**Hand-over after the visit: palletizing arm**

The customer builds palletizing cells for food and household-goods packers and sells them from a catalogue. He wants a collaborative robot arm, with a gripper for cartons, to bolt into his standard cell: 400 a year. His buyers compare offers, so the price must sit in the middle of the market.

**Work.** Pick closed cartons from a conveyor and set them touching in layers on pallets at either side. The smallest carton is 190 x 250 mm on top and 195 mm high, and the heaviest weighs 15 kg. Some must be tilted 45° to show a label to a scanner. Payload is 20 kg at the tool flange, gripper included, at 1700 mm reach. The full load travels at 1 m/s. The arm turns at least half a turn each way from the middle. Repeatability is 0.1 mm, because he also sells the arm for machine loading.

**People.** There is no fence, so the arm must feel contact. An emergency stop or power cut must leave arm and carton where they are. The stop has to follow category 3 of ISO 13849-1.

**Surroundings.** Dusty halls, 0 to 45 °C, IP54.

**What it meets**
- Cell table: four M10 threads and two 8 mm pins, all on a 228 mm circle.
- Tools: flange to ISO 9409-1-50-4-M6, since buyers own other tools.
- His control cabinet: 48 V DC at 30 A continuous and 60 A for short peaks, a 24 V stop line and CAN, through one cable with an M23 plug.
- Compressed air at 6 bar beside the base.

**Handling and service.** Arm and gripper together stay under 90 kg, the limit of his cell hoist. His fitters must be able to change a joint's electronics on site without taking the arm apart.

---

## What the carton asks of each joint

The worst static case is the arm straight out and level. The load alone asks 20 × 9.81 × 1.70 = 334 N m of the shoulder. With the arm's own weight I estimate 722 N m there and 280 N m at the elbow, taking the full 20 kg on top of the gripper.

The wrist's worst case is a carton held out level. If it is 195 mm high, its middle lies 218 mm beyond the flange and 339 mm from the wrist's centre. That gives 15 × 9.81 × 0.339 = 50 N m, plus about 6 for a 3.4 kg gripper.

## Layout: 845 + 734 + 121 mm

Upper arm, forearm and hand add up to the 1700 mm reach.

| Choice | Taken | Alternative | Why it loses |
|---|---|---|---|
| Axes | six, the last three meeting in one point | four, tool kept plumb by links | cannot tilt a carton to the scanner |
| Holding the shoulder | size 45 gear, 755 N m | size 32 gear with a balance spring | 281 N m leaves 441 for a spring that must work over ±125° |
| Upper arm | tube between two castings | one casting | over a metre long, with bores 845 mm apart to mill together |
| Air line | outside, in a conduit | through the joints | an 8 mm hose and the harness's 10.7 mm plugs do not share a 12 mm bore |
| Grip | suction from above | side jaws | jaws need gaps between cartons in a layer |

## One joint module in four sizes

Every barrel holds the same stack: torque sensor, crossed roller bearing, output hub, strain wave gear, frameless motor, brake, code rings and drive board. A hollow shaft carries the output's angle back to the board and shields the wires from the rotor.

| Axis | Gear, ratio | Static need, N m | Rated / peak, N m | Brake at the joint, N m |
|---|---|---|---|---|
| J1 | 45, 120 | none, axis upright | 540 / 800 | 6.8 × 120 = 816 |
| J2 | 45, 160 | 722 | 755 / 1100 | 6.8 × 160 = 1088 |
| J3 | 32, 120 | 280 | 281 / 450 | 3.6 × 120 = 432 |
| J4, J5 | 25, 100 | 56; slightly more at J4, which also carries the J5 housing off its axis | 72 / 150 | 1.4 × 100 = 140 |
| J6 | 20, 100 | 7, carton 50 mm off centre | 48 / 80 | 1.4 × 100 = 140 |

J2's motor gives 6.3 N m; × 160 × 0.75 that is 756. J3 is held to 281 by its gear, not its motor.

At J2 and J1, sixteen M6 clamp sensor, bearing ring and hub. At 300 MPa under the head each pulls 13.3 kN, so friction holds 16 × 0.15 × 13.3 kN × 48.5 mm = 1550 N m, against 1450 in a brake stop. Four 6 mm dowels back them up.

The torque sensor is a hub on eight slit spokes inside a bolted rim. It is also the output flange, so contact anywhere beyond a joint passes through it. An encoder on the output side sees the gear's wind-up: at 18 bits one step is 2π × 1700 / 262,144 = 0.04 mm at full reach.

## Links

The upper arm is a 122 x 110 mm tube, 602 mm long, bonded on 60 mm spigots with twelve M6 and a dowel at each end. With the spigot ignored, 722 N m give less than 20 MPa nominal stress at the screw row; fatigue at the notches of its holes is still to be worked out. J2's peak shears the bond by 1,100,000 / (π × 55.5² × 60) = 1.9 MPa.

The forearm swings 180 mm sideways, because the J5 housing stands beside the wrist's centre. A straight tube cannot do that, so it is cast, with 5 mm walls.

## Gripper

Six 50 mm bellows cups cover 160 x 170 mm, inside the smallest carton's top. At -0.6 bar I estimate 500 N, against 147 N for the carton. Everything else stays above the carton's top, by 3.6 mm at the screws under the ejector's cover, so the gripper may overhang cartons of equal height. The suction valve is open without current and a non-return valve backs it.

## Materials and processes for 400 sets

| Pieces | Material | Process and what it asks |
|---|---|---|
| Base, six joint housings, forearm | A356, heat treated | sand cast on cores; walls 4.5 to 7 mm, seats milled |
| Arm tube | 6061-T6 | drawn tube, ends turned |
| Gear and motor housings, bearing plates, heat sinks, flange, adapter | 6061-T6 | turned and drilled; round seats |
| Torque sensors | 7075-T6 | turned, spokes milled free |
| Hubs, rotor and output shafts | 42CrMo4 | turned; shaft seats ground |
| Caps, collars | PC-ABS | moulded; two joints share a cap |
| Hose clamps, saddles | PA6-GF30 | moulded, drafted |
| Gripper body and lid, socket plate | 6061-T6 | milled from plate or bar |
| Gripper cover and bracket, base cover | 5052-H32 | laser cut; the first two bent |
| Gripper hood | PA12 | sintered from powder, no mould |
| Tie bridges | stainless 304 | laser cut, bent once |
| Gaskets | foam, NBR | cut from sheet |
| Boards | FR4 | placed and reflowed |

Gears, bearings, motors, brakes, code rings, seals, ejector and cups are bought.

## Wires inside, air outside

Harnesses run from board to board through bores of 21 mm (J1 to J3) and 12 mm (J4 to J6). They are tied on each axis at both ends, so the joint's turn becomes a loose twist. The stop has two lines: one feeds brake coils and gate drivers, the other holds the bridge signals open. Either alone removes torque and lets the spring brakes close. A third line keeps logic and tool alive through a stop.

The 28.5 mm conduit is held twice on the upper arm and twice on the forearm, with loops at the joints.

## Assembly and service

Motors and modules are built on the bench, each with its harness threaded, except J4's, which is first tied into the forearm. Each module's sensor is screwed to one of the two links it joins. The other link's housing slides over the module and is screwed from the cap's opening, and the drive board follows the same way. Tube and forearm are bonded in their turn. Then the caps are closed and the leak-tested gripper is screwed on through its central well.

For service, three screws free a cap. The smallest opening is 91 mm and its board 76 mm. The joint is calibrated afterwards.

## Check against the brief

| Target | Verdict |
|---|---|
| 20 kg at 1700 mm | to be tested in a heat run: with the gripper counted in the 20 kg, J3 needs about 250 of its 281 N m, on estimated masses |
| 15 kg, smallest carton | about 3.4 times the weight in suction when hanging; tilted, and on leaky card, to be tested |
| 1 m/s | joint speed met at full reach: 34°/s needed, 80 available at J2; missed in turns closer than about 570 mm to J1's axis, which makes 100°/s, so programs must lead full loads round outside that radius, and the cell's layout has to be checked for the room; starting current about 46 A, to be tested |
| Half a turn each way | joint gives ±360°; hose to be tested once its loops are longer |
| 45° tilt | to be tested with the gripper on |
| 0.1 mm | to be tested |
| Contact sensing | a sensor in every joint; thresholds to be tested |
| Hold arm and carton at a stop | brakes exceed every static need; carton hold to be tested |
| Category 3 | two-channel structure in place in the arm; the cabinet's half is not agreed yet; performance level not worked out, and due before release |
| IP54, 0 to 45 °C | sealed at every joint face; to be tested |
| Table, flange, air | met: four M10 and two 8 mm pins on 228 mm; four M6 on 50 mm; ejector for 6 bar |
| Cabinet | plug, voltages and CAN fit; continuous current missed: motors 30, lifted brakes and gate drivers up to 1.1 and logic 1.4 make 32.5 A against 30, so the controller must hold the motors to 27.5; peaks make about 49 of 60 A; the cabinet must fuse three 48 V lines separately, switch two of them and hold a braking chopper, to be agreed with the customer |
| Under 90 kg | met: 78 kg estimated with gripper and hose |
| Electronics changed on site | met for the drive boards; missed for the small boards on the torque sensors and in the tool flange, which need the joint taken off its link. Before release both must come within reach with the joint left on |
| Middle price | not costed; must be done before release |

Weak spots still open:
- With the gripper on top of the 20 kg, J3 has no continuous margin and J2 only 4%. The controller must refuse more than 20 kg in all.
- At the ends of travel the conduit bends to about 40 mm radius, tighter than the usual 57. Longer loops must cure that.
- The gripper meets the forearm or the last hose clamp before J5 completes its turn. The controller must limit J5; the model still gives it ±360°.
- J6's brake can hold 140 N m, above the 80 N m its drive may use, so a hard stop loads that gear more than the motor does. Its hub's screws hold only 6 × 0.15 × 6.8 kN × 17.5 mm = 107 N m. It needs a weaker brake, about 0.6 N m.

There are no hard stops; travel rests on the controller. This I do not accept either, since an overrun could crush a hand or tear the hose: before release a second, independent watch must know every joint's limits, with the gripper on too, and which turn the joint stands in after a power cut, and take the torque away early enough for the brake to stop it inside them. The model does not have this watch yet, and it still has the small boards on the torque sensors and in the tool flange where only taking the joint off its link reaches them.

design.py (build123d, millimetres) builds the pieces and their assembly, and ends with product, the parts list, where each made piece names the folder of its shop programs. Its other words: bodies: what moves as one, the first standing still; joins: how the copies of a body hold; joints: a tree, each at 0 in the pose drawn; couples: gears, screws, belts and cables; order: each copy with the way it comes from, and how far; show: about six seconds of the product at work; stands: false if it is held, hung or bolted down; mounted: what a wall, door or bench holds; part_of: the larger machine; yearly: how many are made in a year; spec: the ratings, loads, sizes and flows of such a product; drives: what moves each axis; tools: tool points with their payload; unit: two parts of one bought reducer or screw; harnesses: wires and cables with their ends, holds and runs, cut to length; tolerances: datums, sizes and fits that matter, by piece. Part 1 of 4:

FILE: design.py
"""Six-axis collaborative arm, 20 kg at 1700 mm, with a vacuum gripper for cartons."""

import math
from collections import defaultdict
from dataclasses import dataclass
from functools import cache
from typing import NamedTuple

from build123d import *


def sin(angle):
    return math.sin(math.radians(angle))


def cos(angle):
    return math.cos(math.radians(angle))


def polar(radius, angle):
    return radius * cos(angle), radius * sin(angle)


# ---------------------------------------------------------------- skeleton
SHOULDER_HEIGHT = 344
UPPER_ARM = 845
FOREARM = 734
HAND_LENGTH = 121
LEAN = 7.5  # upper arm, back from the vertical
DROOP = 22.5  # forearm, below the level
CELL_TURN = 30  # base and gripper stand square to the cell

# ---------------------------------------------------------------- fits and fasteners
BREAK = 0.4  # edges
LEAD = 0.6  # lead-in of pilots and seats
SLIP = 0.04  # play of turned pilots and bonded seats
BOND = 0.07  # glue line round a stator
LINK_PLAY = 0.1  # of a module's two pilots in the milled bores of its links
SPIGOT_PLAY = 0.12  # of milled spigots, filled with epoxy: 1100 N m shear the upper arm's bond by 1.9 MPa
BEARING_FIT = 0.01  # k5 on shafts, N6 in seats
PITCH = {2: 0.4, 2.5: 0.45, 3: 0.5, 4: 0.7, 5: 0.8, 6: 1, 8: 1.25, 10: 1.5}
CLEAR = {2.5: 2.9, 3: 3.4, 4: 4.5, 5: 5.5, 6: 6.6, 8: 9, 10: 11}
HEAD = {2.5: 4.5, 3: 5.5, 4: 7, 5: 8.5, 6: 10, 8: 13, 10: 16}  # ISO 4762
KEY = {2.5: 2, 3: 2.5, 4: 3, 5: 4, 6: 5, 8: 6, 10: 8}
SMALL_KEY = {3: 2, 4: 2.5, 5: 3, 6: 4}  # ISO 7380 and 10642
SUNK = 0.4  # of a head in its counterbore or countersink
DOWEL_PRESS = 0.02
DOWEL_PLAY = 0.05
DOWEL_PASS = 0.2  # in the bearing's ring, which the dowels only cross between hub and sensor
DOWEL_POSITION = 0.03
FLAT_HEAD = 2.24  # ISO 10642, in diameters
LENGTHS = (5, 6, 8, 10, 12, 16, 20, 25, 30, 35, 40, 45, 50, 55, 60, 65)
DRILL_POINT = 140
FACE_RING = (1.5, 2, 1.15)  # O-ring under each sensor's rim and the base's two lids: cord, width and depth of its groove
SPIGOT_DOWEL = (3, 8)  # clocks each spigot, half in the shoulder and half in the tube's end


class Bolts(NamedTuple):
    """A bolt circle."""

    count: int
    d: float
    circle: float
    start: float = 0

    @property
    def angles(self):
        return [self.start + k * 360 / self.count for k in range(self.count)]

    @property
    def spots(self):
        return [polar(self.circle / 2, a) for a in self.angles]


# ---------------------------------------------------------------- joint modules
# A module's z runs from the sensor's mating face back to the cap; x points to the housing's neck.
RIM = 5  # the sensor's rim is the silver ring at each joint
MOUTH = RIM + 1
PILOT = 3
CASE_RECESS = 4
ROTOR_BEARING_WIDTH = 7
SHAFT_SEAL_WIDTH = 4
SEAL_SHOULDER = 1.2
WAVE_SPRING_HEIGHT = 1.3  # of 2 free: it only preloads the floating front bearing
BRAKE_PILOT = 2  # the fixed back bearing stands so far into the brake, which clamps its outer ring; it takes the gear's thrust both ways
TAIL_BEARING_WIDTH = 4
HUB_DOWEL = (6, 45, 11)  # diameter, length, depth in the hub
HUB_LIP = 2  # the output shaft stops on it
SHAFT_SEAT = 12  # of a waisted output shaft, bonded in the hub
SHAFT_LAND = 2  # left before the inner seal and before the tail bearing
SHAFT_RAMP = 15  # degrees, from the waist to a land; the seal's lip rides up it
BRAKE_HUB_TOP = 4  # over the brake
TAIL_SHOULDER = 1.5  # under the tail bearing
DISC_PLAY = 0.1  # the brake disc floats on the flats of its hub
SPOKES = 8
GRID = 4  # length and width of a strain gauge
ROTOR_WHEEL = (4, 7.5, 8)  # of a rotor that is hollowed from both ends: wall of the hub, rim with its magnets, web
BOARD = 1.6
POST = 8  # board standoffs
POST_STUD = 5
POST_FLATS = 4.5
SINK_FLANGE = 2  # of the heat sink, under the standoffs
SINK_WALL = 2.5
SINK_SEAT = 5  # on the motor housing, with heat paste
SINK_SLOT = (8, 14)  # for the brake's leads: width, depth
HEAT_PAD = (1.5, 1.2)  # free, squeezed
HEAT_PAD_ANGLES = (147, 213)  # under the two ends of the bridge
BOARD_HEIGHT = SINK_FLANGE + POST
ENCODER_CHIP = 0.9
ENCODER_GAP = 0.5
CODE_HEIGHT = BOARD_HEIGHT - ENCODER_CHIP - ENCODER_GAP
CODE_FLANGE = (0.5, BRAKE_HUB_TOP)  # of the motor's code ring: from, to
CODE_SCREW = (2, 5, 0.9)  # ISO 4026: thread, length, key
CODE_SCREWS = {"Motor": ((0, 90), sum(CODE_FLANGE) / 2), "Output": ((180, 270), 6.2)}  # angles, height over the brake
SENSOR_BOARD = (24, 26)
SENSOR_POSTS = 18
SENSOR_POST_INSET = 4
CUP_WALL = 0.8
AIR_GAP = 0.6
OUTPUT_CODE = 4
FOIL = 0.3
BOARD_HOLE = 2.7
POWER_PLUG = 41  # from the axis
PEG_HOLE = 3  # of the Mega-Fit headers
PEGS = {"large": [(x * 8.02, y * (POWER_PLUG + 2.32)) for x in (-1, 1) for y in (-1, 1)], "medium": [(1, POWER_PLUG)], "small": []}
LEAD_ANGLE = 225  # where the leads of motor and brake come out
BRIDGE = (6, 1)  # the strip that the wires are tied to: width, sheet
BRIDGE_GAP = 3  # from the axis to its tongue
BRIDGE_TONGUE = 6.5
BRIDGE_TAIL = 10
BRIDGE_WAIST = (4, 3)  # width, length
TIE_INSET = 2.7
TIE_MOUNT = (14, 8, 5)


@dataclass(frozen=True)
class Motor:
    """What the joints of one family share behind the gear."""

    name: str
    tube: tuple  # hollow output shaft: outside, bore
    waist: float  # its outside between the lands, if it is too stiff without
    shaft_bore: float
    hub_seat: float  # under wave generator and brake hub
    press: float  # its interference: twice the tolerances of an H6 bore and a seat ground to IT5
    bearing: tuple  # bore, outside
    tail_bearing: float  # between brake hub and output shaft: outside
    rotor_seat: float
    cam_length: float
    plate: float
    stator_front: float  # above the circular spline; the large windings reach round the front bearing's boss
    stator_length: float
    end_turn: float
    back_wall: float
    brake: tuple  # outside, height
    brake_circle: float
    brake_hub: tuple  # across flats, across corners
    output_code: float  # outside of the output's code ring
    motor_code: tuple  # the band of the motor's code ring: inside, outside
    post_circle: float
    sink: float  # bore of the heat sink
    heat_pad: tuple  # width, length
    plug_way: float  # between the sink's two lands, for the pins of the motor's socket
    board: tuple  # outside, hole
    lead_way: float
    bridge_angle: float

    brake_bolts = property(lambda m: Bolts(3, 3, m.brake_circle, 60))
    posts = property(lambda m: Bolts(3, 2.5, m.post_circle))
    brake_grip = property(lambda m: m.brake[1] - 5)
    seal = property(lambda m: m.bearing[0] + 8)
    inner_seal = property(lambda m: m.hub_seat + 2)
    code_seats = property(lambda m: (m.tube[0] - 1, m.brake_hub[0] + 1))  # output, motor
    sink_lands = property(lambda m: -m.post_circle / 4 - 4)  # x at which they end, clear of the standoffs
    # heights above the circular spline
    front_spring = property(lambda m: SHAFT_SEAL_WIDTH + SEAL_SHOULDER)
    front_bearing = property(lambda m: m.front_spring + WAVE_SPRING_HEIGHT)
    stack_front = property(lambda m: m.stator_front + m.end_turn)
    stator_back = property(lambda m: m.stator_front + m.stator_length)
    stack_back = property(lambda m: m.stator_back - m.end_turn)
    floor = property(lambda m: m.stator_back + 1.5)
    back = property(lambda m: m.floor + m.back_wall)
    back_bearing = property(lambda m: m.back + BRAKE_PILOT - ROTOR_BEARING_WIDTH)
    brake_top = property(lambda m: m.back + m.brake[1])
    inner_seal_front = property(lambda m: -1.5 - m.cam_length - SHAFT_SEAL_WIDTH)
    tail_front = property(lambda m: m.brake_top + BRAKE_HUB_TOP - TAIL_BEARING_WIDTH)


LARGE = Motor("large", tube=(25, 21), waist=22.6, shaft_bore=26, hub_seat=33, press=0.06, bearing=(35, 47), tail_bearing=32, rotor_seat=42, cam_length=18, plate=7,
              stator_front=11, stator_length=46, end_turn=6,
              back_wall=10, brake=(88, 20), brake_circle=78, brake_hub=(39, 43), output_code=44, motor_code=(51, 65), post_circle=78, sink=91, heat_pad=(11, 22), plug_way=20,
              board=(104, 21), lead_way=14, bridge_angle=0)
SMALL = Motor("small", tube=(15, 12), waist=0, shaft_bore=16, hub_seat=19, press=0.05, bearing=(20, 32), tail_bearing=21, rotor_seat=24, cam_length=12, plate=5,
              stator_front=15, stator_length=36, end_turn=7,
              back_wall=10, brake=(56, 15), brake_circle=48, brake_hub=(25, 28), output_code=28, motor_code=(31, 44), post_circle=51, sink=56, heat_pad=(6, 12), plug_way=12,
              board=(76, 14), lead_way=9, bridge_angle=120)


@dataclass(frozen=True)
class Size:
    """A joint module, named by the size of its strain wave gear."""

    name: str
    motor: Motor
    drive: str  # its board and its brake
    ring: float
    case: float
    mouth: float  # bore of the link housing round the rim screws
    sensor: float
    spoke: tuple  # width, slit
    bearing: tuple  # bore, outside, width, outside of the inner ring
    hub: float
    gear: tuple  # pitch diameter, length
    spline: tuple  # circular spline: outside, width
    boss: tuple  # flexspline boss: outside, bore, thickness
    flange: float
    stator: tuple  # outside, bore
    can: float  # outside of the motor housing
    rim_bolts: Bolts
    hub_bolts: Bolts
    case_bolts: Bolts
    boss_bolts: Bolts
    link_bolts: Bolts
    keeper: float  # the two screws that keep a module together
    dowel: tuple
    pinned: int = 0  # dowels through sensor, inner ring and hub

    pilot = property(lambda s: s.case - 4)
    face_ring = property(lambda s: s.ring - 10)  # bore of the O-ring, outside the rim screws
    bearing_back = property(lambda s: s.sensor + s.bearing[2])
    gear_front = property(lambda s: s.bearing_back + s.hub)
    gear_back = property(lambda s: s.gear_front + s.gear[1])
    spline_front = property(lambda s: s.gear_back - s.spline[1])
    web_front = property(lambda s: s.gear_back + s.motor.plate + s.flange)
    brake_top = property(lambda s: s.gear_back + s.motor.brake_top)
    tube_front = property(lambda s: s.bearing_back - s.hub_nose + HUB_LIP)
    hub_nose = property(lambda s: s.bearing[2] // 2)
    case_grip = property(lambda s: s.bearing[2] - s.case_bolts.d - SUNK)
    keeper_grip = property(lambda s: s.web_front - s.keeper - SUNK - s.spline_front)
    keepers = property(lambda s: Bolts(2, s.keeper, s.link_bolts.circle, 45))
    rim_dowel = property(lambda s: Bolts(1, s.dowel[0], s.rim_bolts.circle))
    hub_dowels = property(lambda s: Bolts(s.pinned, HUB_DOWEL[0], s.hub_bolts.circle, 1.5 * 360 / s.hub_bolts.count))
    web_dowel = property(lambda s: Bolts(1, s.dowel[0], s.link_bolts.circle, 180))
    window = property(lambda s: (s.bearing[3] / 2 + 0.5, s.pilot / 2 - 3))  # radii between which the spokes run
    window_corner = property(lambda s: s.spoke[1] / 2 + 0.4)


S45 = Size("45", LARGE, "large", ring=202, case=168, mouth=194, sensor=18, spoke=(22, 6), bearing=(80, 165, 22, 114), hub=16, gear=(114, 58.5), spline=(155, 19),
           boss=(72, 36, 8), flange=8, stator=(115, 88), can=124, rim_bolts=Bolts(16, 6, 179, 11.25), hub_bolts=Bolts(16, 6, 97),
           case_bolts=Bolts(10, 6, 148), boss_bolts=Bolts(8, 10, 54), link_bolts=Bolts(8, 8, 140, 22.5), keeper=4, dowel=(4, 10), pinned=4)
S32 = Size("32", LARGE, "medium", ring=162, case=128, mouth=156, sensor=14, spoke=(18, 5), bearing=(55, 120, 15, 79), hub=13, gear=(81, 44), spline=(110, 14),
           boss=(52, 28, 7), flange=7, stator=(85, 64), can=91, rim_bolts=Bolts(12, 5, 142, 15), hub_bolts=Bolts(12, 5, 65),
           case_bolts=Bolts(8, 5, 105), boss_bolts=Bolts(12, 6, 40, 15), link_bolts=Bolts(8, 5, 100, 22.5), keeper=3, dowel=(4, 10))
S25 = Size("25", SMALL, "small", ring=128, case=100, mouth=122, sensor=11, spoke=(15, 4), bearing=(35, 95, 15, 57), hub=11, gear=(64, 37), spline=(85, 10),
           boss=(40, 20, 5), flange=5, stator=(60, 37), can=67, rim_bolts=Bolts(12, 4, 109, 15), hub_bolts=Bolts(8, 4, 45),
           case_bolts=Bolts(8, 4, 83), boss_bolts=Bolts(8, 5, 30, 22.5), link_bolts=Bolts(8, 4, 75, 22.5), keeper=2.5, dowel=(3, 8))
S20 = Size("20", SMALL, "small", ring=108, case=84, mouth=102, sensor=10, spoke=(11, 4), bearing=(25, 80, 12, 45), hub=10, gear=(51, 33.5), spline=(70, 7.5),
           boss=(32, 18, 5), flange=5, stator=(50, 33), can=56, rim_bolts=Bolts(8, 3, 91, 22.5), hub_bolts=Bolts(6, 4, 35),
           case_bolts=Bolts(6, 3, 67), boss_bolts=Bolts(8, 4, 24, 22.5), link_bolts=Bolts(8, 3, 62, 22.5), keeper=2.5, dowel=(3, 8))

# ---------------------------------------------------------------- housings and caps
CAP_WALL = 2.4
CAP_SPIGOT = 9.5
CAP_SCREW_HEIGHT = 5
CAP_SCREW_ANGLES = (60, 180, 300)
CAP_PAD = (10, 1.6)  # behind each screw, on a flat of the spigot: width, thickness
CAP_PAD_PLAY = 0.15
CAP_FOAM = 2  # closed-cell; some 100 N squeeze the largest gasket to the seam
CAP_SEAM = 1.35
CAP_GATE = 1.2  # the outer edge of the rim, which the gasket leaves free for the gate's vestige
SPIGOT_WALL = 5.5
SADDLE_STEP = 3
BELLY_LIP = 30  # the inside follows a belly only so far from the mouth, and leaves the seal its shoulder
NECK_LAND = 3
NECK_BEVEL = 3.2
NECK_SEAM = (3, 1.2)  # the groove round the wrist's neck, where its flare starts: width, depth
WEB_RELIEF = 1  # of the cast web, below its milled faces
WEB_BRIDGE = 7  # left between the module's seat and the cable way
WEB_NOTCH = (12, 8)  # the leads of motor and brake pass here, where the brake fills the web's bore: width, depth
JOINT_SEAL = 5  # height
HEAD_WAY = (0.75, 3)  # bored behind the seal, where the heads of the rim screws run: width of the seal's shoulder, depth past the heads
SPIGOT_ROOT = 2  # radius at the foot of the upper arm's spigots
NECK_BLEND = (10, 40, 6)  # from the plate under these spigots into the wall: radius, angle to the wall; radius into the bore
HORN_BLEND = 12  # radius with which the web's horns run into that plate


@dataclass(frozen=True)
class Cap:
    """A cap is round about a slanted axis through the middle of its barrel's ball end."""

    name: str
    barrel: float  # diameter of the ball
    seat: float  # seam, from the middle of the ball
    height: float
    top: float  # diameter
    bulge: float
    edge: float
    crown: float
    skirt: float = 4.4  # width of the rim

    radius = property(lambda c: round(math.sqrt(c.barrel**2 / 4 - c.seat**2), 1))
    spigot = property(lambda c: round(2 * (c.radius - c.skirt) - 1.2, 1))
    pad = property(lambda c: c.radius - c.skirt - CAP_PAD[1])
    flat = property(lambda c: c.pad - CAP_PAD_PLAY)


SHOULDER_CAP = Cap("Shoulder", barrel=206, seat=18, height=57, top=146, bulge=2, edge=18, crown=3, skirt=5.4)
ROOT_CAP = Cap("Arm root", barrel=214, seat=18, height=87, top=146, bulge=2.5, edge=18, crown=4)
HEAD_CAP = Cap("Arm head", barrel=168, seat=18, height=64, top=98, bulge=3.5, edge=13, crown=3, skirt=5.8)
ELBOW_CAP = Cap("Forearm", barrel=144, seat=15, height=57, top=88, bulge=2.5, edge=12, crown=2.5)
HAND_CAP = Cap("Hand", barrel=114, seat=10, height=58, top=82, bulge=1.5, edge=9, crown=0)


@dataclass(frozen=True)
class Housing:
    """A barrel round a module, and a neck along x that spreads over the barrel as a saddle."""

    name: str
    size: Size
    cap: Cap
    ball: float  # z of the ball end's middle
    slant: float
    wall: float
    web: float  # carries the module; thickness at the screws
    axis: float  # z of the neck's axis
    neck: tuple  # distance of its face, diameter
    saddle: tuple  # reach toward the mouth and the cap, half angle round the barrel, fullness
    carries: Size = None  # the module whose sensor is screwed to the neck
    spigot: tuple = None  # or a spigot: diameter, bore, length
    hump: tuple = None  # where the saddle starts, if a hollow flare leads up to it
    plate: float = 0  # or the thickness of the plate that the spigot stands on
    belly: tuple = None  # a barrel that is widest below its ball end and rounds in to its mouth: swell, z

    seat = property(lambda h: Plane(Pos(0, 0, h.ball) * Rot(0, -h.slant, 0) * Pos(0, 0, h.cap.seat)))
    face = property(lambda h: Plane((h.neck[0], 0, h.axis), x_dir=(0, 0, 1), z_dir=(1, 0, 0)))
    web_back = property(lambda h: h.size.web_front + h.web)
    link_grip = property(lambda h: h.web_back - h.size.spline_front)
    flange = property(lambda h: 2 * h.carries.rim_bolts.d + 6 if h.carries else h.plate)


TUBE = (122, 110)  # upper arm: outside, bore
TUBE_SEAT = 111
TUBE_SPIGOT = (TUBE_SEAT, 93, 60)
TUBE_DOWEL = ((TUBE_SEAT + SPIGOT_ROOT + TUBE[0]) / 4, 0)
TUBE_BOLTS = Bolts(12, 6, TUBE[0], 15)
TUBE_BOLT_HEIGHT = 17
FOREARM_END = 98
FOREARM_SEAT = 82
FOREARM_DOWEL = ((FOREARM_SEAT + FOREARM_END) / 4, 0)
FOREARM_BOLTS = Bolts(8, 5, 94, 22.5)
FOREARM_BOLT_HEIGHT = 49

SHOULDER = Housing("Shoulder", S45, SHOULDER_CAP, ball=186, slant=14, wall=6, web=17, axis=123, neck=(128, S45.ring), saddle=(100, 98, 84, 2), carries=S45)
ARM_ROOT = Housing("Arm root", S45, ROOT_CAP, ball=152, slant=16, wall=6, web=17, axis=102, neck=(137, 160), saddle=(84, 90, 65, 3), spigot=TUBE_SPIGOT, plate=20)
ARM_HEAD = Housing("Arm head", S32, HEAD_CAP, ball=141, slant=18, wall=5, web=12, axis=102, neck=(106, 160), saddle=(78, 76, 72, 3), spigot=TUBE_SPIGOT, plate=12)
ELBOW = Housing("Elbow", S25, ELBOW_CAP, ball=134, slant=20, wall=5, web=13, axis=101, neck=(118, S32.ring), saddle=(74, 65, 80, 2.3), carries=S32)
WRIST = Housing("Wrist", S25, ELBOW_CAP, ball=132, slant=18, wall=5, web=8, axis=92, neck=(120, FOREARM_END), saddle=(70, 68, 74, 2.6),
                spigot=(FOREARM_SEAT, 67, 58), hump=(86, 134))
HAND = Housing("Hand", S20, HAND_CAP, ball=132, slant=15, wall=4.5, web=7, axis=76, neck=(88, S25.ring), saddle=(56, 60, 80, 2.3), carries=S25,
               belly=(6, 60))
HOUSINGS = (SHOULDER, ARM_ROOT, ARM_HEAD, ELBOW, WRIST, HAND)

TUBE_LENGTH = UPPER_ARM - ARM_ROOT.neck[0] - ARM_HEAD.neck[0]
COLLAR_LENGTH = 38
COLLAR_TOP = 127
COLLAR_WALL = 2.2
COLLAR_GROOVE = 1
LAMP = (4, 38)  # light guide: diameter, length
LAMP_ANGLES = (-6, 6)
LAMP_INSET = 4.5
KEYPAD = 56
KEYPAD_HOLE = 14

# ---------------------------------------------------------------- base
BASE_HEIGHT = SHOULDER_HEIGHT - SHOULDER.axis
BASE_FOOT = (248, 24)
BASE_WAIST = (206.5, 98)  # a degree of draft on the column
BASE_WALL = 7
BASE_FLOOR = 14
BASE_BOLTS = Bolts(4, 10, 228, 45)
BASE_PINS = Bolts(2, 8, 228)
BASE_BLENDS = (60, 30)  # radii at the waist and over the foot
BASE_EDGE = 2.5  # chamfer under the foot
BASE_OPENING = 160
BASE_RECESS = (194, 5.5)  # keeps the cover and its screws off the table
BASE_COVER = (BASE_RECESS[0] - 1, 3)
BASE_COVER_BOLTS = Bolts(8, 4, 182, 22.5)
BASE_RING = 168  # bore of the O-ring under the cover
POCKET = (60, 134.5, 20)  # diameter, distance of its middle, height of its floor
BASE_BOLT_LENGTH = 40
TABLE_TOP = BASE_BOLT_LENGTH - POCKET[2]  # the foot stands this far above the tips of its bolts, which lie at z = 0
SOCKET_PAD = (122, 48, 84)  # at the back: distance of its face, height of the socket, width
SOCKET_PAD_TOP = 70
SOCKET_WALL = 12
SOCKET_SIDE = 17
SOCKET_PLATE = (40, 6, 4)  # comes off with the socket and its plugs: side, thickness, corner radius
SOCKET_BOLTS = Bolts(4, 4, 42, 45)
SOCKET_WINDOW = 25
SOCKET_RING = 29  # bore of the O-ring under the plate
CLIP_SCREW = (28, -12)  # of the hose's clip, on the socket's pad
SOCKET_THREAD = (20, 1.5)
SOCKET_REACH = 14
SOCKET_PINS = (Bolts(4, 2, 10), Bolts(4, 1, 12, 45), Bolts(1, 1, 0))  # power, signal

# ---------------------------------------------------------------- forearm
FOREARM_LENGTH = FOREARM - ELBOW.axis - WRIST.neck[0]
FOREARM_SWING = HAND.neck[0] + WRIST.axis
FOREARM_WALL = 5
# rows: along J4, outward, diameter, heading
FOREARM_ROWS = ((14, 0, S25.ring, 0), (45, 1, 124, 4), (95, 11, 112, 16), (155, 35, 104, 25), (215, 66, 101, 28), (275, 99, 98, 29),
                (330, 130, 96, 29), (378, 157, 94, 26), (416, 174, 94, 15), (451, FOREARM_SWING, FOREARM_BOLTS.circle, 0))

# ---------------------------------------------------------------- tool flange, ISO 9409-1-50-4-M6
FLANGE_LENGTH = HAND_LENGTH - HAND.axis
TOOL_BOLTS = Bolts(4, 6, 50, 45)
TOOL_PIN = Bolts(1, 6, 50)
TOOL_BOSS = (63, 7)
TOOL_RECESS = (31.5, 6.2)
FLANGE_ROOM = 31
TOOL_BOARD = 70
TOOL_PLUG = (14, -10.5)  # middle of the bus's lying Nano-Fit header
TOOL_PLUG_PEGS = [(TOOL_PLUG[0] - 3.67, TOOL_PLUG[1] + y) for y in (-1.25, 1.25)]
TOOL_PEG_HOLE = 1.7
TOOL_SPACER = 3
TOOL_POSTS = Bolts(3, 2.5, 60, 90)
TOOL_SOCKET_ANGLES = (50, 130)
TOOL_SOCKET_DEPTH = 13
TOOL_SOCKET_REACH = 12
TOOL_SOCKET_HEAD = 4
TOOL_SOCKET_THREAD = (10, 1)
TOOL_SOCKET_SEAT = (16, 0.6)  # flat for the seal under a socket's head: height, depth

# ---------------------------------------------------------------- gripper; z is 0 at the tool flange
ADAPTER_LENGTH = 48
ADAPTER_BOLTS = Bolts(4, 6, 42)
ADAPTER = 66
ADAPTER_COLLAR = (92, 8)
ADAPTER_PILOT = 25
ADAPTER_GRIP = 9
GRIPPER = (182, 200, 24)  # length, width, corner radius
LID = 6
LID_OUTLINE = (194, GRIPPER[1], 28)  # it stands out from both sides of the body as a bright rim
LID_RIM = 4  # left bare round the hood
GASKET_SHEET = 1
GASKET = 0.8  # squeezed
WELL = (64, 82)  # through the vacuum chamber, to the screws of adapter and tool flange: bore, outside
WELL_RING = (70, 3, 4, 1.5)  # O-ring on its wall: bore, cord, width and depth of its groove
PORT_RING = (10, 2, 1.5)  # O-ring behind the ejector: bore, cord, depth of its seat
BODY_HEIGHT = 38.5
BODY_WALL = 10
BODY_FLOOR = 8
CUP = (50, 27)  # diameter, and height with the bellows drawn shut on a carton; six hold 500 N at -0.6 bar, three times the heaviest carton
CUP_STROKE = 11  # a free cup stands so much further out
CUP_GRID = (55, 120)
COVER = (144, 122, 50)  # width, height, depth
COVER_TOP = 7
COVER_SHEET = 1.5
EJECTOR = (110, COVER[1] - COVER_TOP - ADAPTER_COLLAR[1] - 2 * COVER_SHEET)  # width, height
EJECTOR_BOLTS = 76
BRACKET = (142, -99, 50)  # under the adapter's collar: width, y of its front and back
BRACKET_FLANGE = (10, 32, 46)  # depth, depth and length of its gusset
BRACKET_TONGUE = (44, 23)  # lies on the ejector: width, reach
BRACKET_NOTCH = (40, 22, 4)  # beside the tongue, for the air inlet and the lead: width, depth, radius
BRACKET_BOLTS = Bolts(4, 4, 79, 45)
BRACKET_SCREWS = (26, 12)  # in the tongue: spacing, distance from the gripper's body
CARTON = (190, 250, 195)
CARTON_WALL = 3
BODY_TOP = -ADAPTER_LENGTH - LID - GASKET
BODY_BOTTOM = BODY_TOP - BODY_HEIGHT

# ---------------------------------------------------------------- hose
HOSE = 28.5
HOLDER_REACH = 52  # from the arm's skin to the middle of the hose
HOLDER_SWIVELS = (-17, -60, 50, -2)
STRAP = (15, 4)
ARM_STRAPS = (411, 630)  # from J2
STRAP_TURNS = (90, 117, 140, 137)
CLIP_TURN = -25  # at the base
STRAP_FLAP = (80, 65)  # the spare length of the wrist's strap lies on it as a second layer: start, degrees
HOSE_TIE = (8, 1.8)  # marks the hose's place against the wrist's clamp: width, thickness
HOSE_TIE_HEAD = (8, 6)  # length, height


# ================================================================ features
class Holes(NamedTuple):
    """Like holes, drilled against the z of a face."""

    face: Plane
    spots: list
    d: float
    depth: float
    kind: str = "drill"  # drill, flat, ream or tap
    through: bool = False
    sink: float = 0
    fine: float = 0  # pitch, if not coarse

    @property
    def pitch(self):
        return self.fine or PITCH[self.d]

    @property
    def pilot(self):
        """Diameter and depth of the drilling."""
        if self.kind == "tap":
            return round((self.d - self.pitch) * 20) / 20, self.depth + 1.7 * self.pitch
        return (self.d - 0.2, self.depth + 0.7) if self.kind == "ream" else (self.d, self.depth)


def top(z):
    return Plane.XY.offset(z)


def under(z):
    return Plane((0, 0, z), x_dir=(1, 0, 0), z_dir=(0, 0, -1))


def flipped(spots):
    """The same places, as seen on an underside."""
    return [(x, -y) for x, y in spots]


def radial(d, angle, z):
    return Plane((*polar(d / 2, angle), z), x_dir=(0, 0, 1), z_dir=(cos(angle), sin(angle), 0))


def screw_length(d, grip, hold=1.5):
    return next(n for n in LENGTHS if n >= grip + hold * d)


def tap_depth(d, grip, hold=1.5):
    return math.ceil(2 * (screw_length(d, grip, hold) - grip + 1.5 * PITCH[d])) / 2


def chamfered(corners):
    """(diameter, z) or (diameter, z, chamfer) round a half section, as (radius, z) points."""
    points = []
    for before, here, after in zip([corners[-1], *corners], corners, [*corners[1:], corners[0]]):
        p = Vector(here[0] / 2, here[1])
        if len(here) == 2:
            points.append(p)
        else:
            points += [p + (Vector(q[0] / 2, q[1]) - p).normalized() * here[2] for q in (before, after)]
    return [(p.X, p.Y) for p in points]


def half_section(corners, on=Plane.XY):
    with BuildSketch(Plane(on.location * Plane.XZ.location)) as sketch:
        Polygon(*chamfered(corners), align=None)
    return sketch.sketch


def turned(corners, on=Plane.XY):
    with BuildPart() as body:
        revolve(half_section(corners, on), Axis(on.origin, on.z_dir))
    return body.part


def ring(bore, outside, z0, z1, edge=None):
    more = (edge,) if edge else ()
    return [(bore, z0, *more), (outside, z0, *more), (outside, z1, *more), (bore, z1, *more)]


def ring_groove(bore):
    """For an O-ring in a face that looks down."""
    cord, width, depth = FACE_RING
    return ring(bore + cord - width, bore + cord + width, 0, depth)


def drills(*groups):
    """What the drills, taps and reamers take away."""
    tools = []
    for h in groups:
        mouth = [(0, 0.5), (h.sink + 1, 0.5), (h.d, (h.d - h.sink) / 2)] if h.sink else [(0, 0.5), (h.d, 0.5)]
        d, depth = h.pilot
        if h.through or h.kind == "flat":
            floor = [(h.d, -h.depth - 0.5 * h.through), (0, -h.depth - 0.5 * h.through)]
        else:
            step = [(h.d, -h.depth), (d, -h.depth)] if d < h.d else []
            floor = [*step, (d, -depth), (0, -depth - d / 2 * cos(DRILL_POINT / 2) / sin(DRILL_POINT / 2))]
        tool = turned(mouth + floor).solid()
        tools += [tool.moved(h.face.location * Pos(*spot)) for spot in h.spots]
    return tools


# ================================================================ link housings
def belly(h, z):
    """What a belly adds to the barrel's radius: it is full toward the mouth, and runs out level into the ball end."""
    if not h.belly or z >= h.ball:
        return 0
    swell, widest = h.belly
    return swell * (1 - ((widest - z) / (widest - MOUTH)) ** 3 if z < widest else cos(90 * (z - widest) / (h.ball - widest)) ** 2)


def barrel_radius(h, z):
    """The barrel swells along an arc from its mouth to its ball end."""
    ball, swell, run = h.cap.barrel / 2, (h.cap.barrel - h.size.ring) / 2, h.ball - MOUTH
    arc = ball if z > h.ball else (run**2 + swell**2) / (2 * swell)
    return ball - arc + math.sqrt(arc**2 - (z - h.ball) ** 2) + belly(h, z)


def barrel(h, wall, front):
    ball, spans = h.cap.barrel / 2 - wall, 8 if h.belly else 2
    lip = lambda z: belly(h, z) * max(1 - (z - MOUTH) / BELLY_LIP, 0) * bool(wall)
    with BuildPart() as body:
        with BuildSketch(Plane.XZ):
            with BuildLine():
                Polyline((0, h.ball + ball), (0, front), (barrel_radius(h, front) - wall - lip(front), front))
                Spline(*[(barrel_radius(h, z) - wall - lip(z), z) for z in (front, *(h.ball * (k + 1) / spans for k in range(spans)))])
                CenterArc((0, h.ball), ball, 0, 90)
            make_face()
        revolve(axis=Axis.Z)
    return body.part


def saddle(h, wall):
    """A loft from the neck's circle to an outline that stands a step proud of the barrel, and from there into it."""
    front, back, spread, full = h.saddle
    x, d = h.hump or (h.neck[0] - NECK_LAND, h.neck[1])
    turns = range(0, 360, 10)

    def outline(proud, grow):
        for t in turns:
            out = (abs(cos(t)) ** full + abs(sin(t)) ** full) ** (-1 / full)
            z = h.axis + ((back if cos(t) > 0 else front) + grow) * out * cos(t)
            angle = (spread + math.degrees(2 * grow / h.cap.barrel)) * out * sin(t)
            yield Vector(*polar(barrel_radius(h, z) + proud, angle), z)

    circle = [Vector(x, (d / 2 - wall) * sin(t), h.axis + (d / 2 - wall) * cos(t)) for t in turns]
    sunk = list(outline(-wall - 0.5, -wall) if wall else outline(-SADDLE_STEP, SADDLE_STEP))
    inside = [Vector(-10, p.Y / 2, (p.Z + h.axis) / 2) for p in sunk]
    rows = [circle, *([] if wall else [list(outline(SADDLE_STEP, 0))]), sunk, inside]
    return Solid.make_loft([Wire([Edge.make_spline(row, periodic=True, parameters=list(range(len(row) + 1)))]) for row in rows], ruled=True)


def neck_section(h, stock):
    """The neck's outside, about its own face."""
    x, d = h.neck
    with BuildSketch(Plane(h.face.location * Plane.XZ.location)) as sketch:
        if h.hump:
            back, wide, (seam, depth) = h.hump[0] - x, h.hump[1] / 2, NECK_SEAM
            lip = (wide - 0.4 * seam, back + seam)
            with BuildLine():
                Spline(lip, (d / 2 + 5, back / 2), (d / 2, 0), tangents=((-0.6, 1), (-0.1, 1)))
                Polyline((d / 2, 0), (0, 0), (0, back - 1), (wide - 2, back - 1), (wide - 0.1, back), (wide - 0.2 * seam - depth, back + seam / 2), lip)
            make_face()
        else:
            Polygon(*chamfered([(0, -NECK_LAND - 1), (d - 4, -NECK_LAND - 1), (d - 0.2, -NECK_LAND), (d - NECK_BEVEL, 0), (0, 0)]), align=None)
        if stock:
            edge = d if h.hump else d - NECK_BEVEL
            Polygon(*chamfered([(0, 0), (edge, 0), (edge - stock, stock), (0, stock + d / 25 * bool(h.spigot))]), align=None)
        if h.spigot:
            seat, _, length = h.spigot
            Polygon(*chamfered([(0, 0), (seat - SPIGOT_PLAY + 2 * stock, 0), (seat - SPIGOT_PLAY + 2 * stock, length + stock, 1), (0, length + stock)]), align=None)
            if h.plate:
                fillet(sketch.vertices().sort_by_distance(((seat - SPIGOT_PLAY) / 2 + stock, stock))[0], SPIGOT_ROOT + stock)
    return sketch.sketch


def neck_plate(h):
    """Section of the ring that leads the upper arm's moment from the spigot into the neck's wall."""
    (blend, angle, edge), bore, wall, outside = NECK_BLEND, h.spigot[1] / 2, h.neck[1] / 2 - h.wall, 0.7 * h.cap.barrel
    corner = (wall - blend / 3, -h.plate)
    with BuildSketch(Plane(h.face.location * Plane.XZ.location)) as section:
        Polygon((bore, 1), (bore, -h.plate), corner, (outside, -h.plate - (outside - corner[0]) * cos(angle) / sin(angle)), (outside, 1), align=None)
        fillet(section.vertices().sort_by_distance(corner)[0], blend)
        fillet(section.vertices().sort_by_distance((bore, -h.plate))[0], edge)
    return section.sketch


def housing_skin(h, stock=0):
    """The outside as one solid; with stock, as it is cast."""
    with BuildPart() as skin:
        add(barrel(h, 0, MOUTH - stock))
        add(saddle(h, 0))
        revolve(neck_section(h, stock), Axis(h.face.origin, h.face.z_dir))
        add(turned(ring(0, h.cap.barrel + 20, CAP_SPIGOT + stock, h.cap.barrel), h.seat), mode=Mode.SUBTRACT)
    return skin.part


def housing_room(h, stock=0):
    """The hollow, less the web that carries the module; it runs out at all three openings."""
    s, wide = h.size, 2 * h.cap.barrel
    opening = h.cap.spigot - 2 * SPIGOT_WALL
    bore, reach = (h.spigot[1], h.spigot[2]) if h.spigot else (h.carries.pilot - 4, 0)
    inner = h.hump[0] - h.neck[0] if h.hump else -h.flange
    pad, front, back = s.spline[0] + 2, s.web_front, h.web_back
    edge, low, high = 2 * (barrel_radius(h, (front + back) / 2) - h.wall), front + WEB_RELIEF, back - WEB_RELIEF
    web = [(s.can - 2 * stock, front - stock), (pad - 2 * stock, front - stock), (pad + 3, low), (edge - 8, low), (edge + 4, low - 4.5), (edge + 16, low), (wide, low),
           (wide, high), (edge + 16, high), (edge + 4, high + 4.5), (edge - 8, high), (pad + 3, high), (pad - 2 * stock, back + stock), (s.can - 2 * stock, back + stock)]
    horns, apart = h.neck[0] + inner + 0.5 * bool(h.plate), math.sqrt(((h.hump or h.neck)[1] / 2 - h.wall) ** 2 - (high - h.axis) ** 2) - 3
    way = horns - pad / 2 - WEB_BRIDGE
    with BuildPart() as shelf:  # it runs on along both walls of the throat, and the cables pass between these horns
        revolve(half_section(web), Axis.Z)
        with BuildSketch():
            with Locations((horns, 0)):
                Rectangle(wide, wide, align=(Align.MIN, Align.CENTER))
                if h.plate:
                    RectangleRounded(way, 2 * apart - HORN_BLEND, HORN_BLEND, align=(Align.MAX, Align.CENTER))
                else:
                    Ellipse(way, apart)
            if s.can - s.motor.brake[0] < WEB_NOTCH[1]:
                with PolarLocations(s.can / 2 + WEB_NOTCH[1] - 15, 1, LEAD_ANGLE):
                    SlotOverall(30, WEB_NOTCH[0])
        extrude(amount=back + 5, mode=Mode.SUBTRACT)
    with BuildPart() as throat:
        add(saddle(h, h.wall))
        if h.plate:
            revolve(neck_plate(h), Axis(h.face.origin, h.face.z_dir), mode=Mode.SUBTRACT)
        elif not h.hump:
            add(turned(ring(0, wide, inner, 10), h.face), mode=Mode.SUBTRACT)
    flare = [(h.hump[1] - 2 * h.wall - 4, inner - 1), (bore + 14, inner / 2), (bore, -4)] if h.hump else [(bore, inner - 1)] if h.plate else [(bore + 6, inner - 1), (bore, inner + 2)]
    with BuildPart() as room:
        add(barrel(h, h.wall, MOUTH - stock - 1))
        add(throat.part)
        add(shelf.part, mode=Mode.SUBTRACT)
        add(turned([(0, inner - 1), *flare, (bore, reach + stock + 1), (0, reach + stock + 1)], h.face))
        add(turned([(0, -2), (opening, -2), (opening + 20, -12), (opening + 20, wide), (0, wide)], h.seat), mode=Mode.SUBTRACT)
        add(turned(ring(0, opening, -2, CAP_SPIGOT + stock + 1), h.seat))
    return room.part


def neck_holes(s, face):
    """Where a sensor's rim is screwed and pinned to a link."""
    return [Holes(face, s.rim_bolts.spots, s.rim_bolts.d, tap_depth(s.rim_bolts.d, RIM), "tap"),
            Holes(face, s.rim_dowel.spots, s.dowel[0] - DOWEL_PRESS, s.dowel[1] - RIM + 1, "ream")]


def spigot_dowel_hole(face, spot, fit):
    d, length = SPIGOT_DOWEL
    return Holes(face, [spot], d + fit, length / 2 + 0.5 * (fit > 0), "ream")


def neck_recess(s):
    return [(0, 1), (s.pilot + 2 * LEAD, 1), (s.pilot + 2 * LEAD, 0), (s.pilot, -LEAD), (s.pilot, -PILOT - 0.5), (0, -PILOT - 0.5)]


def cap_side(c, wall=0):
    rim, edge = Vector(c.radius - 1.05 * wall, 0), Vector(c.top / 2 - 0.7 * wall, c.height - c.crown - wall)
    return rim, (rim + edge) / 2 + Vector(edge.Y - rim.Y, rim.X - edge.X).normalized() * c.bulge, edge


def cap_screw_faces(c):
    """The cap's screws stand square to its flank."""
    flank = Edge.make_three_point_arc(*cap_side(c))
    at, along = flank @ (CAP_SCREW_HEIGHT / flank.length), flank % (CAP_SCREW_HEIGHT / flank.length)
    return [Plane(Rot(0, 0, a) * Plane((at.X, 0, at.Y), x_dir=(0, 1, 0), z_dir=(along.Y, 0, -along.X)).location) for a in CAP_SCREW_ANGLES]


def lamp_faces(h):
    return [Plane(h.face.location * radial(h.neck[1] + 1, a, -LAMP_INSET).location) for a in LAMP_ANGLES]


def housing_holes(h):
    s, middle = h.size, [(0, 0)]
    holes = [Holes(under(s.web_front), s.link_bolts.spots, CLEAR[s.link_bolts.d], h.web, through=True),
             Holes(under(s.web_front), s.web_dowel.spots, s.dowel[0] + 0.05, h.web, "ream", through=True)]
    holes += [Holes(Plane(h.seat.offset(CAP_SEAM).location * f.offset(-2).location), middle, 3, 10, "tap", through=True) for f in cap_screw_faces(h.cap)]
    if h.carries:
        return holes + neck_holes(h.carries, h.face)
    seat, bore, _ = h.spigot
    bolts, z, dowel = (FOREARM_BOLTS, FOREARM_BOLT_HEIGHT, FOREARM_DOWEL) if h.hump else (TUBE_BOLTS, TUBE_BOLT_HEIGHT, TUBE_DOWEL)
    holes.append(spigot_dowel_hole(h.face, dowel, -DOWEL_PRESS))
    holes += [Holes(Plane(h.face.location * radial(seat, a, z).location), middle, bolts.d, (seat - bore) / 2 + 0.5, "tap", through=True) for a in bolts.angles]
    return holes + [Holes(f, middle, LAMP[0] + 0.1, (h.neck[1] - bore) / 2 + 2, through=True) for f in lamp_faces(h) if h is ARM_HEAD]


def head_way(s):
    """Diameter and floor of the bore behind the seal, if the rim screws' heads reach past its seat."""
    shoulder, beyond = HEAD_WAY
    return [(s.mouth - 2 * shoulder, RIM + s.rim_bolts.d + beyond)] * (s.rim_bolts.d >= JOINT_SEAL)


@cache
def make_housing(h):
    s, c = h.size, h.cap
    mouth_floor = RIM + JOINT_SEAL
    with BuildPart() as housing:
        add(housing_skin(h))
        add(housing_room(h), mode=Mode.SUBTRACT)
        add(turned([(0, MOUTH - 1), (s.mouth + 2 * BREAK + 2, MOUTH - 1), (s.mouth, MOUTH + BREAK), (s.mouth, mouth_floor), (0, mouth_floor)]), mode=Mode.SUBTRACT)
        for d, floor in head_way(s):
            add(turned(ring(0, d, MOUTH, floor)), mode=Mode.SUBTRACT)
        add(turned([(0, s.web_front - 1), (s.can + 2 * BREAK + 2, s.web_front - 1), (s.can - 2, s.web_front + BREAK + 1), (0, s.web_front + BREAK + 1)]), mode=Mode.SUBTRACT)
        add(turned([(c.spigot, 0), (c.barrel + 12, 0), (c.barrel + 12, CAP_SPIGOT + 1), (c.spigot - 4, CAP_SPIGOT + 1), (c.spigot, CAP_SPIGOT - 1)], h.seat), mode=Mode.SUBTRACT)
        with BuildSketch(*[Plane(h.seat.location * Rot(0, 0, a) * Plane.XZ.location) for a in CAP_SCREW_ANGLES]):
            Polygon((c.flat, 0), (c.radius, 0), (c.radius, CAP_SPIGOT + 1), (c.flat - 2, CAP_SPIGOT + 1), (c.flat, CAP_SPIGOT - 1), align=None)
        extrude(amount=c.radius / 3, both=True, mode=Mode.SUBTRACT)
        if h.carries:
            add(turned(neck_recess(h.carries), h.face), mode=Mode.SUBTRACT)
        add(drills(*housing_holes(h)), mode=Mode.SUBTRACT)
    return housing.part


def cap_body(c, wall=0):
    rim, middle, edge = cap_side(c, wall)
    with BuildPart() as body:
        with BuildSketch(Plane.XZ) as section:
            with BuildLine():
                Polyline((0, c.height - wall), (0, 0), rim)
                ThreePointArc(rim, middle, edge)
                if c.crown:
                    TangentArc((0, c.height - wall), edge, tangent=(1, 0))
                else:
                    Line((0, c.height - wall), edge)
            make_face()
            fillet(section.vertices().sort_by_distance(edge)[0], c.edge - wall)
            if wall:
                skirt = c.radius - c.skirt
                Polygon((0, 0), (skirt, 0), (skirt - c.height * sin(1), c.height), (0, c.height), align=None, mode=Mode.INTERSECT)
                Polygon((0, 0), (skirt, 0), (skirt - 8 * sin(1), 8), (skirt - 6, 16), (0, 16), align=None)
        revolve(axis=Axis.Z)
        if wall:
            with BuildSketch():
                with PolarLocations(c.pad, len(CAP_SCREW_ANGLES), CAP_SCREW_ANGLES[0]):
                    Rectangle(c.skirt, CAP_PAD[0], align=(Align.MIN, Align.CENTER))
            extrude(amount=c.height / 2, taper=-1, mode=Mode.SUBTRACT)
    return body.part


def cap_holes(c):
    holes = [Holes(f, [(0, 0)], CLEAR[3], 7.5, through=True, sink=FLAT_HEAD * 3) for f in cap_screw_faces(c)]
    return holes + [Holes(top(c.height), [(0, 0)], KEYPAD_HOLE, CAP_WALL, through=True)] * (c is HAND_CAP)


@cache
def make_cap(c):
    with BuildPart() as cap:
        add(cap_body(c))
        add(cap_body(c, CAP_WALL), mode=Mode.SUBTRACT)
        add(drills(*cap_holes(c)), mode=Mode.SUBTRACT)
    return cap.part


@cache
def make_cap_gasket(c):
    with BuildPart() as gasket:
        with BuildSketch():
            Circle(c.radius - CAP_GATE - 0.5)
            Circle(c.spigot / 2 + 0.2, mode=Mode.SUBTRACT)
        extrude(amount=CAP_FOAM)
    return gasket.part


# ================================================================ base, upper arm, forearm
SOCKET_FACE = Plane((0, SOCKET_PAD[0], SOCKET_PAD[1]), x_dir=(1, 0, 0), z_dir=(0, 1, 0))
PLATE_FACE = Plane(SOCKET_FACE.location * Pos(-SOCKET_SIDE, 0))


def bolt_pockets(grow=0, floor=POCKET[2], height=BASE_WAIST[1] + 40):
    d, distance, _ = POCKET
    pocket = turned([(0, floor), (d + 2 * grow, floor), (d + 2 * grow + 2 * (height - floor) * sin(1), height), (0, height)]).solid()
    return [pocket.moved(Rot(0, 0, a) * Pos(distance, 0)) for a in BASE_BOLTS.angles]


def base_skin(stock=0):
    foot, foot_height = BASE_FOOT
    with BuildPart() as skin:
        with BuildSketch(Plane.XZ) as section:
            Polygon(*chamfered([(0, -stock), (foot, -stock), (foot - 1, foot_height), BASE_WAIST, (S45.ring, BASE_HEIGHT + stock), (0, BASE_HEIGHT + stock)]), align=None)
            for (d, z), radius in zip((BASE_WAIST, BASE_FOOT), BASE_BLENDS):
                fillet(section.vertices().sort_by_distance((d / 2, z))[0], radius)
        revolve(axis=Axis.Z)
        with BuildSketch(top(-stock)):
            with Locations((0, SOCKET_PAD[0] - 19)):
                RectangleRounded(SOCKET_PAD[2], 44.6, 6)
        with BuildSketch(top(SOCKET_PAD_TOP)):
            with Locations((0, SOCKET_PAD[0] - 19)):
                RectangleRounded(SOCKET_PAD[2] - 4, 42, 6)
        loft()
    return skin.part


def base_room(stock=0):
    foot, waist, neck = BASE_FOOT[0] - 2 * BASE_WALL - 2, BASE_WAIST[0] - 2 * BASE_WALL, S45.pilot - 4
    flange = BASE_HEIGHT - SHOULDER.flange
    with BuildPart() as room:
        revolve(half_section([(0, BASE_FLOOR), (foot, BASE_FLOOR, 4), (foot, BASE_FOOT[1]), (waist, BASE_WAIST[1]), (S45.ring - 2 * BASE_WALL, flange, 4), (neck, flange, 2),
                              (neck, BASE_HEIGHT + stock + 1), (0, BASE_HEIGHT + stock + 1)]), Axis.Z)
        add(bolt_pockets(BASE_WALL + 1, 0, BASE_WAIST[1] - 8), mode=Mode.SUBTRACT)
        add(turned(ring(0, BASE_OPENING, -stock - 1, BASE_FLOOR + 1)))
        split(bisect_by=SOCKET_FACE.offset(-SOCKET_WALL), keep=Keep.BOTTOM)
    return room.part


def base_holes():
    return [*neck_holes(S45, top(BASE_HEIGHT)),
            Holes(under(0), BASE_BOLTS.spots, CLEAR[BASE_BOLTS.d], POCKET[2], through=True),
            Holes(under(0), BASE_PINS.spots, BASE_PINS.d, 9, "ream"),
            Holes(under(BASE_RECESS[1]), BASE_COVER_BOLTS.spots, BASE_COVER_BOLTS.d, BASE_FLOOR - BASE_RECESS[1], "tap", through=True)]


def base_pad_holes():
    return [Holes(PLATE_FACE, [(0, 0)], SOCKET_WINDOW, 22, through=True),
            Holes(PLATE_FACE, SOCKET_BOLTS.spots, SOCKET_BOLTS.d, tap_depth(SOCKET_BOLTS.d, SOCKET_PLATE[1]), "tap"),
            Holes(SOCKET_FACE, [CLIP_SCREW], 6, 12, "tap")]


@cache
def make_base():
    with BuildPart() as base:
        add(base_skin())
        add(bolt_pockets(), mode=Mode.SUBTRACT)
        add(base_room(), mode=Mode.SUBTRACT)
        add(turned(neck_recess(S45), top(BASE_HEIGHT)), mode=Mode.SUBTRACT)
        add(turned(ring(0, BASE_RECESS[0], -1, BASE_RECESS[1])), mode=Mode.SUBTRACT)
        add(turned(ring_groove(BASE_RING), top(BASE_RECESS[1])), mode=Mode.SUBTRACT)
        add(turned([(BASE_FOOT[0] - 2 * BASE_EDGE, 0), (BASE_FOOT[0] + 20, 0), (BASE_FOOT[0] + 20, BASE_EDGE + 10)]), mode=Mode.SUBTRACT)
        split(bisect_by=SOCKET_FACE, keep=Keep.BOTTOM)
        add(drills(*base_holes(), *base_pad_holes()), mode=Mode.SUBTRACT)
    return base.part


@cache
def make_base_cover():
    with BuildPart() as cover:
        with BuildSketch():
            Circle(BASE_COVER[0] / 2)
            with Locations(BASE_COVER_BOLTS.spots):
                Circle(CLEAR[BASE_COVER_BOLTS.d] / 2, mode=Mode.SUBTRACT)
        extrude(amount=BASE_COVER[1])
    return cover.part

def socket_plate_outline(grow=0):
    side, _, corner = SOCKET_PLATE
    with BuildSketch() as outline:
        RectangleRounded(side + 2 * grow, side + 2 * grow, corner + grow)
    return outline.sketch


def socket_plate_holes():
    (thread, pitch), thick = SOCKET_THREAD, SOCKET_PLATE[1]
    return [Holes(under(0), [(0, 0)], thread, thick, "tap", through=True, fine=pitch), Holes(under(0), SOCKET_BOLTS.spots, CLEAR[SOCKET_BOLTS.d], thick, through=True)]


@cache
def make_socket_plate():
    """Stays bare, as does its seat: it leads the cable's earth from the socket's shell to the base."""
    with BuildPart() as plate:
        extrude(socket_plate_outline(), SOCKET_PLATE[1])
        add(turned(ring_groove(SOCKET_RING)), mode=Mode.SUBTRACT)
        add(drills(*socket_plate_holes()), mode=Mode.SUBTRACT)
    return plate.part


def tube_holes():
    return [Holes(radial(TUBE[0], a, z), [(0, 0)], CLEAR[6], 7, through=True, sink=FLAT_HEAD * 6 + 2 * SUNK)
            for z in (TUBE_BOLT_HEIGHT, TUBE_LENGTH - TUBE_BOLT_HEIGHT) for a in TUBE_BOLTS.angles]


def tube_dowel_holes():
    return [spigot_dowel_hole(face, TUBE_DOWEL, DOWEL_PLAY) for face in (under(0), top(TUBE_LENGTH))]


def tube_section():
    (outside, bore), seat, end = TUBE, ARM_ROOT.spigot[2] + 2, TUBE_LENGTH
    return [(TUBE_SEAT, 0, SPIGOT_ROOT), (outside, 0, BREAK), (outside, end, BREAK), (TUBE_SEAT, end, SPIGOT_ROOT), (TUBE_SEAT, end - seat), (bore, end - seat - 1), (bore, seat + 1), (TUBE_SEAT, seat)]


TUBE_GROOVE = (COLLAR_LENGTH - COLLAR_WALL - 0.6, COLLAR_LENGTH + 0.2)


@cache
def make_arm_tube():
    near, far = TUBE_GROOVE
    with BuildPart() as tube:
        revolve(half_section(tube_section()), Axis.Z)
        for z0, z1 in ((near, far), (TUBE_LENGTH - far, TUBE_LENGTH - near)):
            revolve(half_section(ring(TUBE[0] - 2 * COLLAR_GROOVE, TUBE[0] + 2, z0, z1)), Axis.Z, mode=Mode.SUBTRACT)
        add(drills(*tube_holes(), *tube_dowel_holes()), mode=Mode.SUBTRACT)
    return tube.part


COLLAR_BORE = TUBE[0] - 2 * COLLAR_GROOVE + 0.2
HOOK = (68.4, 1.4, 15.5, 8)  # inner face, thickness, reach, height
HOOK_BARB = 0.8
HOOK_RETURN = 0.45  # run of the barb's back: some 35 N pull the halves apart
GUIDE = (64.1, 1.4, 7)  # the tongue that keeps the halves from shifting out of their catches: inner face, thickness, reach
GUIDE_RIB = (3, 5)  # on which the other half's tongue bears: distance from the split, length
SHUT_OFF = 4  # degrees: lean of the edges along which the collar's mould shuts
COLLAR_SPLIT = Plane(Rot(-0.6, 0, 0) * Plane.XZ.location)
COLLAR_WEB_EDGE = Plane((GUIDE[0] - 0.5, 0, 0), z_dir=(cos(SHUT_OFF), 0, sin(SHUT_OFF)))
CATCH = (10, 1.5)  # the rib behind which the other half's hook catches: distance from the split, thickness


def collar_cone(wall=0):
    foot, shrink = ARM_ROOT.neck[1], 2.2 * wall
    flare = (foot - COLLAR_TOP) / COLLAR_LENGTH
    return turned([(0, 0), (foot - shrink, 0), (COLLAR_TOP - shrink + flare * wall, COLLAR_LENGTH - wall), (0, COLLAR_LENGTH - wall)])


def collar_hook():
    x, thick, reach, _ = HOOK
    catch, crest = sum(CATCH) + 0.05, x + thick + HOOK_BARB
    with BuildSketch() as hook:
        Polygon((x, 1), (x, -reach), (x + thick - 0.2, -reach), (crest, -catch - HOOK_RETURN - 0.6), (crest, -catch - HOOK_RETURN), (x + thick, -catch), (x + thick, 1), align=None)
    return hook.sketch


@cache
def make_collar_half():
    x, thick, _, height = HOOK
    with BuildPart() as ribs:
        with BuildSketch():
            with Locations((GUIDE[0] - 5, 0)):
                Rectangle(25, CATCH[1], align=Align.MIN)
        extrude(amount=COLLAR_LENGTH, taper=-0.5)
        split(bisect_by=COLLAR_WEB_EDGE, keep=Keep.TOP)
        with BuildSketch():
            with Locations((0.15 - GUIDE[0], GUIDE_RIB[0])):
                Rectangle(GUIDE[1], GUIDE_RIB[1], align=Align.MIN)
            with Locations((-x - thick - 0.1, CATCH[0])):
                Rectangle(20, CATCH[1], align=(Align.MAX, Align.MIN))
        extrude(amount=COLLAR_LENGTH, taper=-0.5)
        add(collar_cone(COLLAR_WALL / 2), mode=Mode.INTERSECT)
    with BuildPart() as half:
        add(collar_cone())
        add(collar_cone(COLLAR_WALL), mode=Mode.SUBTRACT)
        add(ribs.part)
        Cylinder(COLLAR_BORE / 2, 3 * COLLAR_LENGTH, mode=Mode.SUBTRACT)
        split(bisect_by=COLLAR_SPLIT, keep=Keep.BOTTOM)
        extrude(collar_hook(), amount=height, dir=(0, 0, 1), taper=0.5)
        with BuildSketch():
            with Locations((GUIDE[0], 1)):
                Rectangle(GUIDE[1], GUIDE[2] + 1, align=(Align.MIN, Align.MAX))
        extrude(amount=height, taper=0.5)
    return half.part


FOREARM_TIP = Plane((FOREARM_SWING, 0, FOREARM_LENGTH), x_dir=(1, 0, 0), z_dir=(0, 0, 1))


def forearm_plane(row):
    z, x, _, heading = row
    return Plane(Pos(x, 0, z) * Rot(0, heading, 0))


def forearm_loft(wall):
    with BuildPart() as body:
        for row in FOREARM_ROWS:
            with BuildSketch(forearm_plane(row)):
                Circle(row[2] / 2 - wall)
        loft()
    return body.part


def forearm_skin(stock=0):
    root, end = FOREARM_ROWS[0][0], FOREARM_ROWS[-1][0] - FOREARM_LENGTH
    with BuildPart() as skin:
        add(forearm_loft(0))
        add(turned(ring(0, S25.ring, -stock, root)))
        add(turned([(0, end), (FOREARM_BOLTS.circle, end), (FOREARM_BOLTS.circle, end / 2), (FOREARM_END + stock / 4, stock), (0, stock)], FOREARM_TIP))
    return skin.part


def forearm_room(stock=0):
    root, end = FOREARM_ROWS[0][0], FOREARM_ROWS[-1][0] - FOREARM_LENGTH
    with BuildPart() as room:
        add(forearm_loft(FOREARM_WALL))
        add(turned(ring(0, S25.pilot - 4, -stock - 1, root + 1)))
        add(turned(ring(0, FOREARM_SEAT - 2 * stock, end, stock + 1), FOREARM_TIP))
    return room.part


def forearm_holes():
    faces = [Plane(FOREARM_TIP.location * radial(FOREARM_BOLTS.circle, a, -FOREARM_BOLT_HEIGHT).location) for a in FOREARM_BOLTS.angles]
    return [*neck_holes(S25, under(0)), spigot_dowel_hole(FOREARM_TIP, FOREARM_DOWEL, DOWEL_PLAY),
            *[Holes(f, [(0, 0)], CLEAR[5], 7, through=True, sink=FLAT_HEAD * 5 + 2 * SUNK) for f in faces]]


@cache
def make_forearm():
    with BuildPart() as forearm:
        add(forearm_skin())
        add(forearm_room(), mode=Mode.SUBTRACT)
        add(turned(neck_recess(S25), under(0)), mode=Mode.SUBTRACT)
        add(turned([(0, 1), (FOREARM_SEAT + 2 * LEAD + 2, 1), (FOREARM_SEAT - 2, -LEAD - 1), (0, -LEAD - 1)], FOREARM_TIP), mode=Mode.SUBTRACT)
        add(drills(*forearm_holes()), mode=Mode.SUBTRACT)
    return forearm.part


# ================================================================ joint module: made pieces
def sensor_section(s):
    bore, hub, seat, body = s.motor.tube[1] + 1, s.bearing[3] - 1, s.bearing[0] - SLIP, s.sensor - 1.5
    return [(bore, -PILOT, 1.5), (s.pilot - LINK_PLAY, -PILOT, LEAD), (s.pilot - LINK_PLAY, 0), (s.ring, 0, BREAK), (s.ring, RIM, BREAK), (s.case, RIM), (s.case, body, BREAK),
            (hub, body), (hub, s.sensor), (seat, s.sensor), (seat, s.sensor + PILOT, LEAD), (bore, s.sensor + PILOT, 1)]


def sensor_window(s):
    """The opening between two spokes."""
    (inner, outer), spoke = s.window, s.spoke[0]
    with BuildSketch() as window:
        Circle(outer)
        Circle(inner, mode=Mode.SUBTRACT)
        Polygon((0, 0), (2 * outer, 0), polar(2 * outer, 360 / SPOKES), align=None, mode=Mode.INTERSECT)
        for angle in (0, 360 / SPOKES):
            Rectangle(3 * outer, spoke, rotation=angle, mode=Mode.SUBTRACT)
        fillet(window.vertices(), s.window_corner)
    return window.sketch


def sensor_slit(s):
    """Radii of the ends of the slit in each spoke."""
    return s.window[0] + s.spoke[1] / 2 + 1.5, s.window[1] - s.spoke[1] / 2 - 1


def sensor_posts(s):
    x = -round(math.sqrt(s.hub_bolts.circle**2 - SENSOR_POSTS**2) / 2, 1)
    return [(x, side * SENSOR_POSTS / 2) for side in (-1, 1)]


def sensor_bridge(s):
    """The post of the tie bridge; on the smallest hub it stands between two screws."""
    return Bolts(1, 2.5, s.hub_bolts.circle, 90) if s is S20 else Bolts(1, 2.5, SMALL.post_circle, 22.5)


def hub_dowel_holes(s, face, depth, fit):
    spots = s.hub_dowels.spots if face.z_dir.Z > 0 else flipped(s.hub_dowels.spots)
    return [Holes(face, spots, s.hub_dowels.d + fit, depth, "ream", through=True)] * bool(s.pinned)


def sensor_holes(s):
    return [Holes(under(0), s.rim_bolts.spots, CLEAR[s.rim_bolts.d], RIM, through=True),
            Holes(under(0), s.rim_dowel.spots, s.dowel[0] + DOWEL_PLAY, RIM, "ream", through=True),
            Holes(under(-PILOT), s.hub_bolts.spots, CLEAR[s.hub_bolts.d], s.sensor + PILOT, through=True),
            Holes(under(-PILOT), sensor_posts(s) + sensor_bridge(s).spots, 2.5, POST_STUD + 1, "tap"),
            *hub_dowel_holes(s, under(-PILOT), s.sensor + PILOT, DOWEL_PLAY)]


@cache
def make_torque_sensor(s):
    near, far = sensor_slit(s)
    with BuildPart() as sensor:
        revolve(half_section(sensor_section(s)), Axis.Z)
        revolve(half_section(ring_groove(s.face_ring)), Axis.Z, mode=Mode.SUBTRACT)
        with BuildSketch(top(-PILOT)):
            with PolarLocations(0, SPOKES):
                add(sensor_window(s))
            with PolarLocations((near + far) / 2, SPOKES):
                SlotCenterToCenter(far - near, s.spoke[1])
        extrude(amount=s.sensor + PILOT, mode=Mode.SUBTRACT)
        add(drills(*sensor_holes(s)), mode=Mode.SUBTRACT)
    return sensor.part


def hub_section(s):
    bore, lip, seat, outside, nose, spigot = s.motor.tube[0] + SLIP / 2, s.motor.tube[1], s.bearing[0] - SLIP, s.bearing[3] - 1, -s.hub_nose, s.boss[1] - SLIP
    return [(lip, nose, BREAK), (seat, nose, LEAD), (seat, 0), (outside, 0, BREAK), (outside, s.hub, BREAK), (spigot, s.hub), (spigot, s.hub + PILOT, BREAK), (bore, s.hub + PILOT, BREAK),
            (bore, nose + HUB_LIP), (lip, nose + HUB_LIP, BREAK)]


def hub_holes(s):
    return [Holes(top(s.hub), s.hub_bolts.spots, s.hub_bolts.d, s.hub, "tap", through=True),
            Holes(top(s.hub), s.boss_bolts.spots, s.boss_bolts.d, tap_depth(s.boss_bolts.d, s.boss[2], 1), "tap"),
            *hub_dowel_holes(s, top(s.hub), s.hub, -DOWEL_PRESS)]
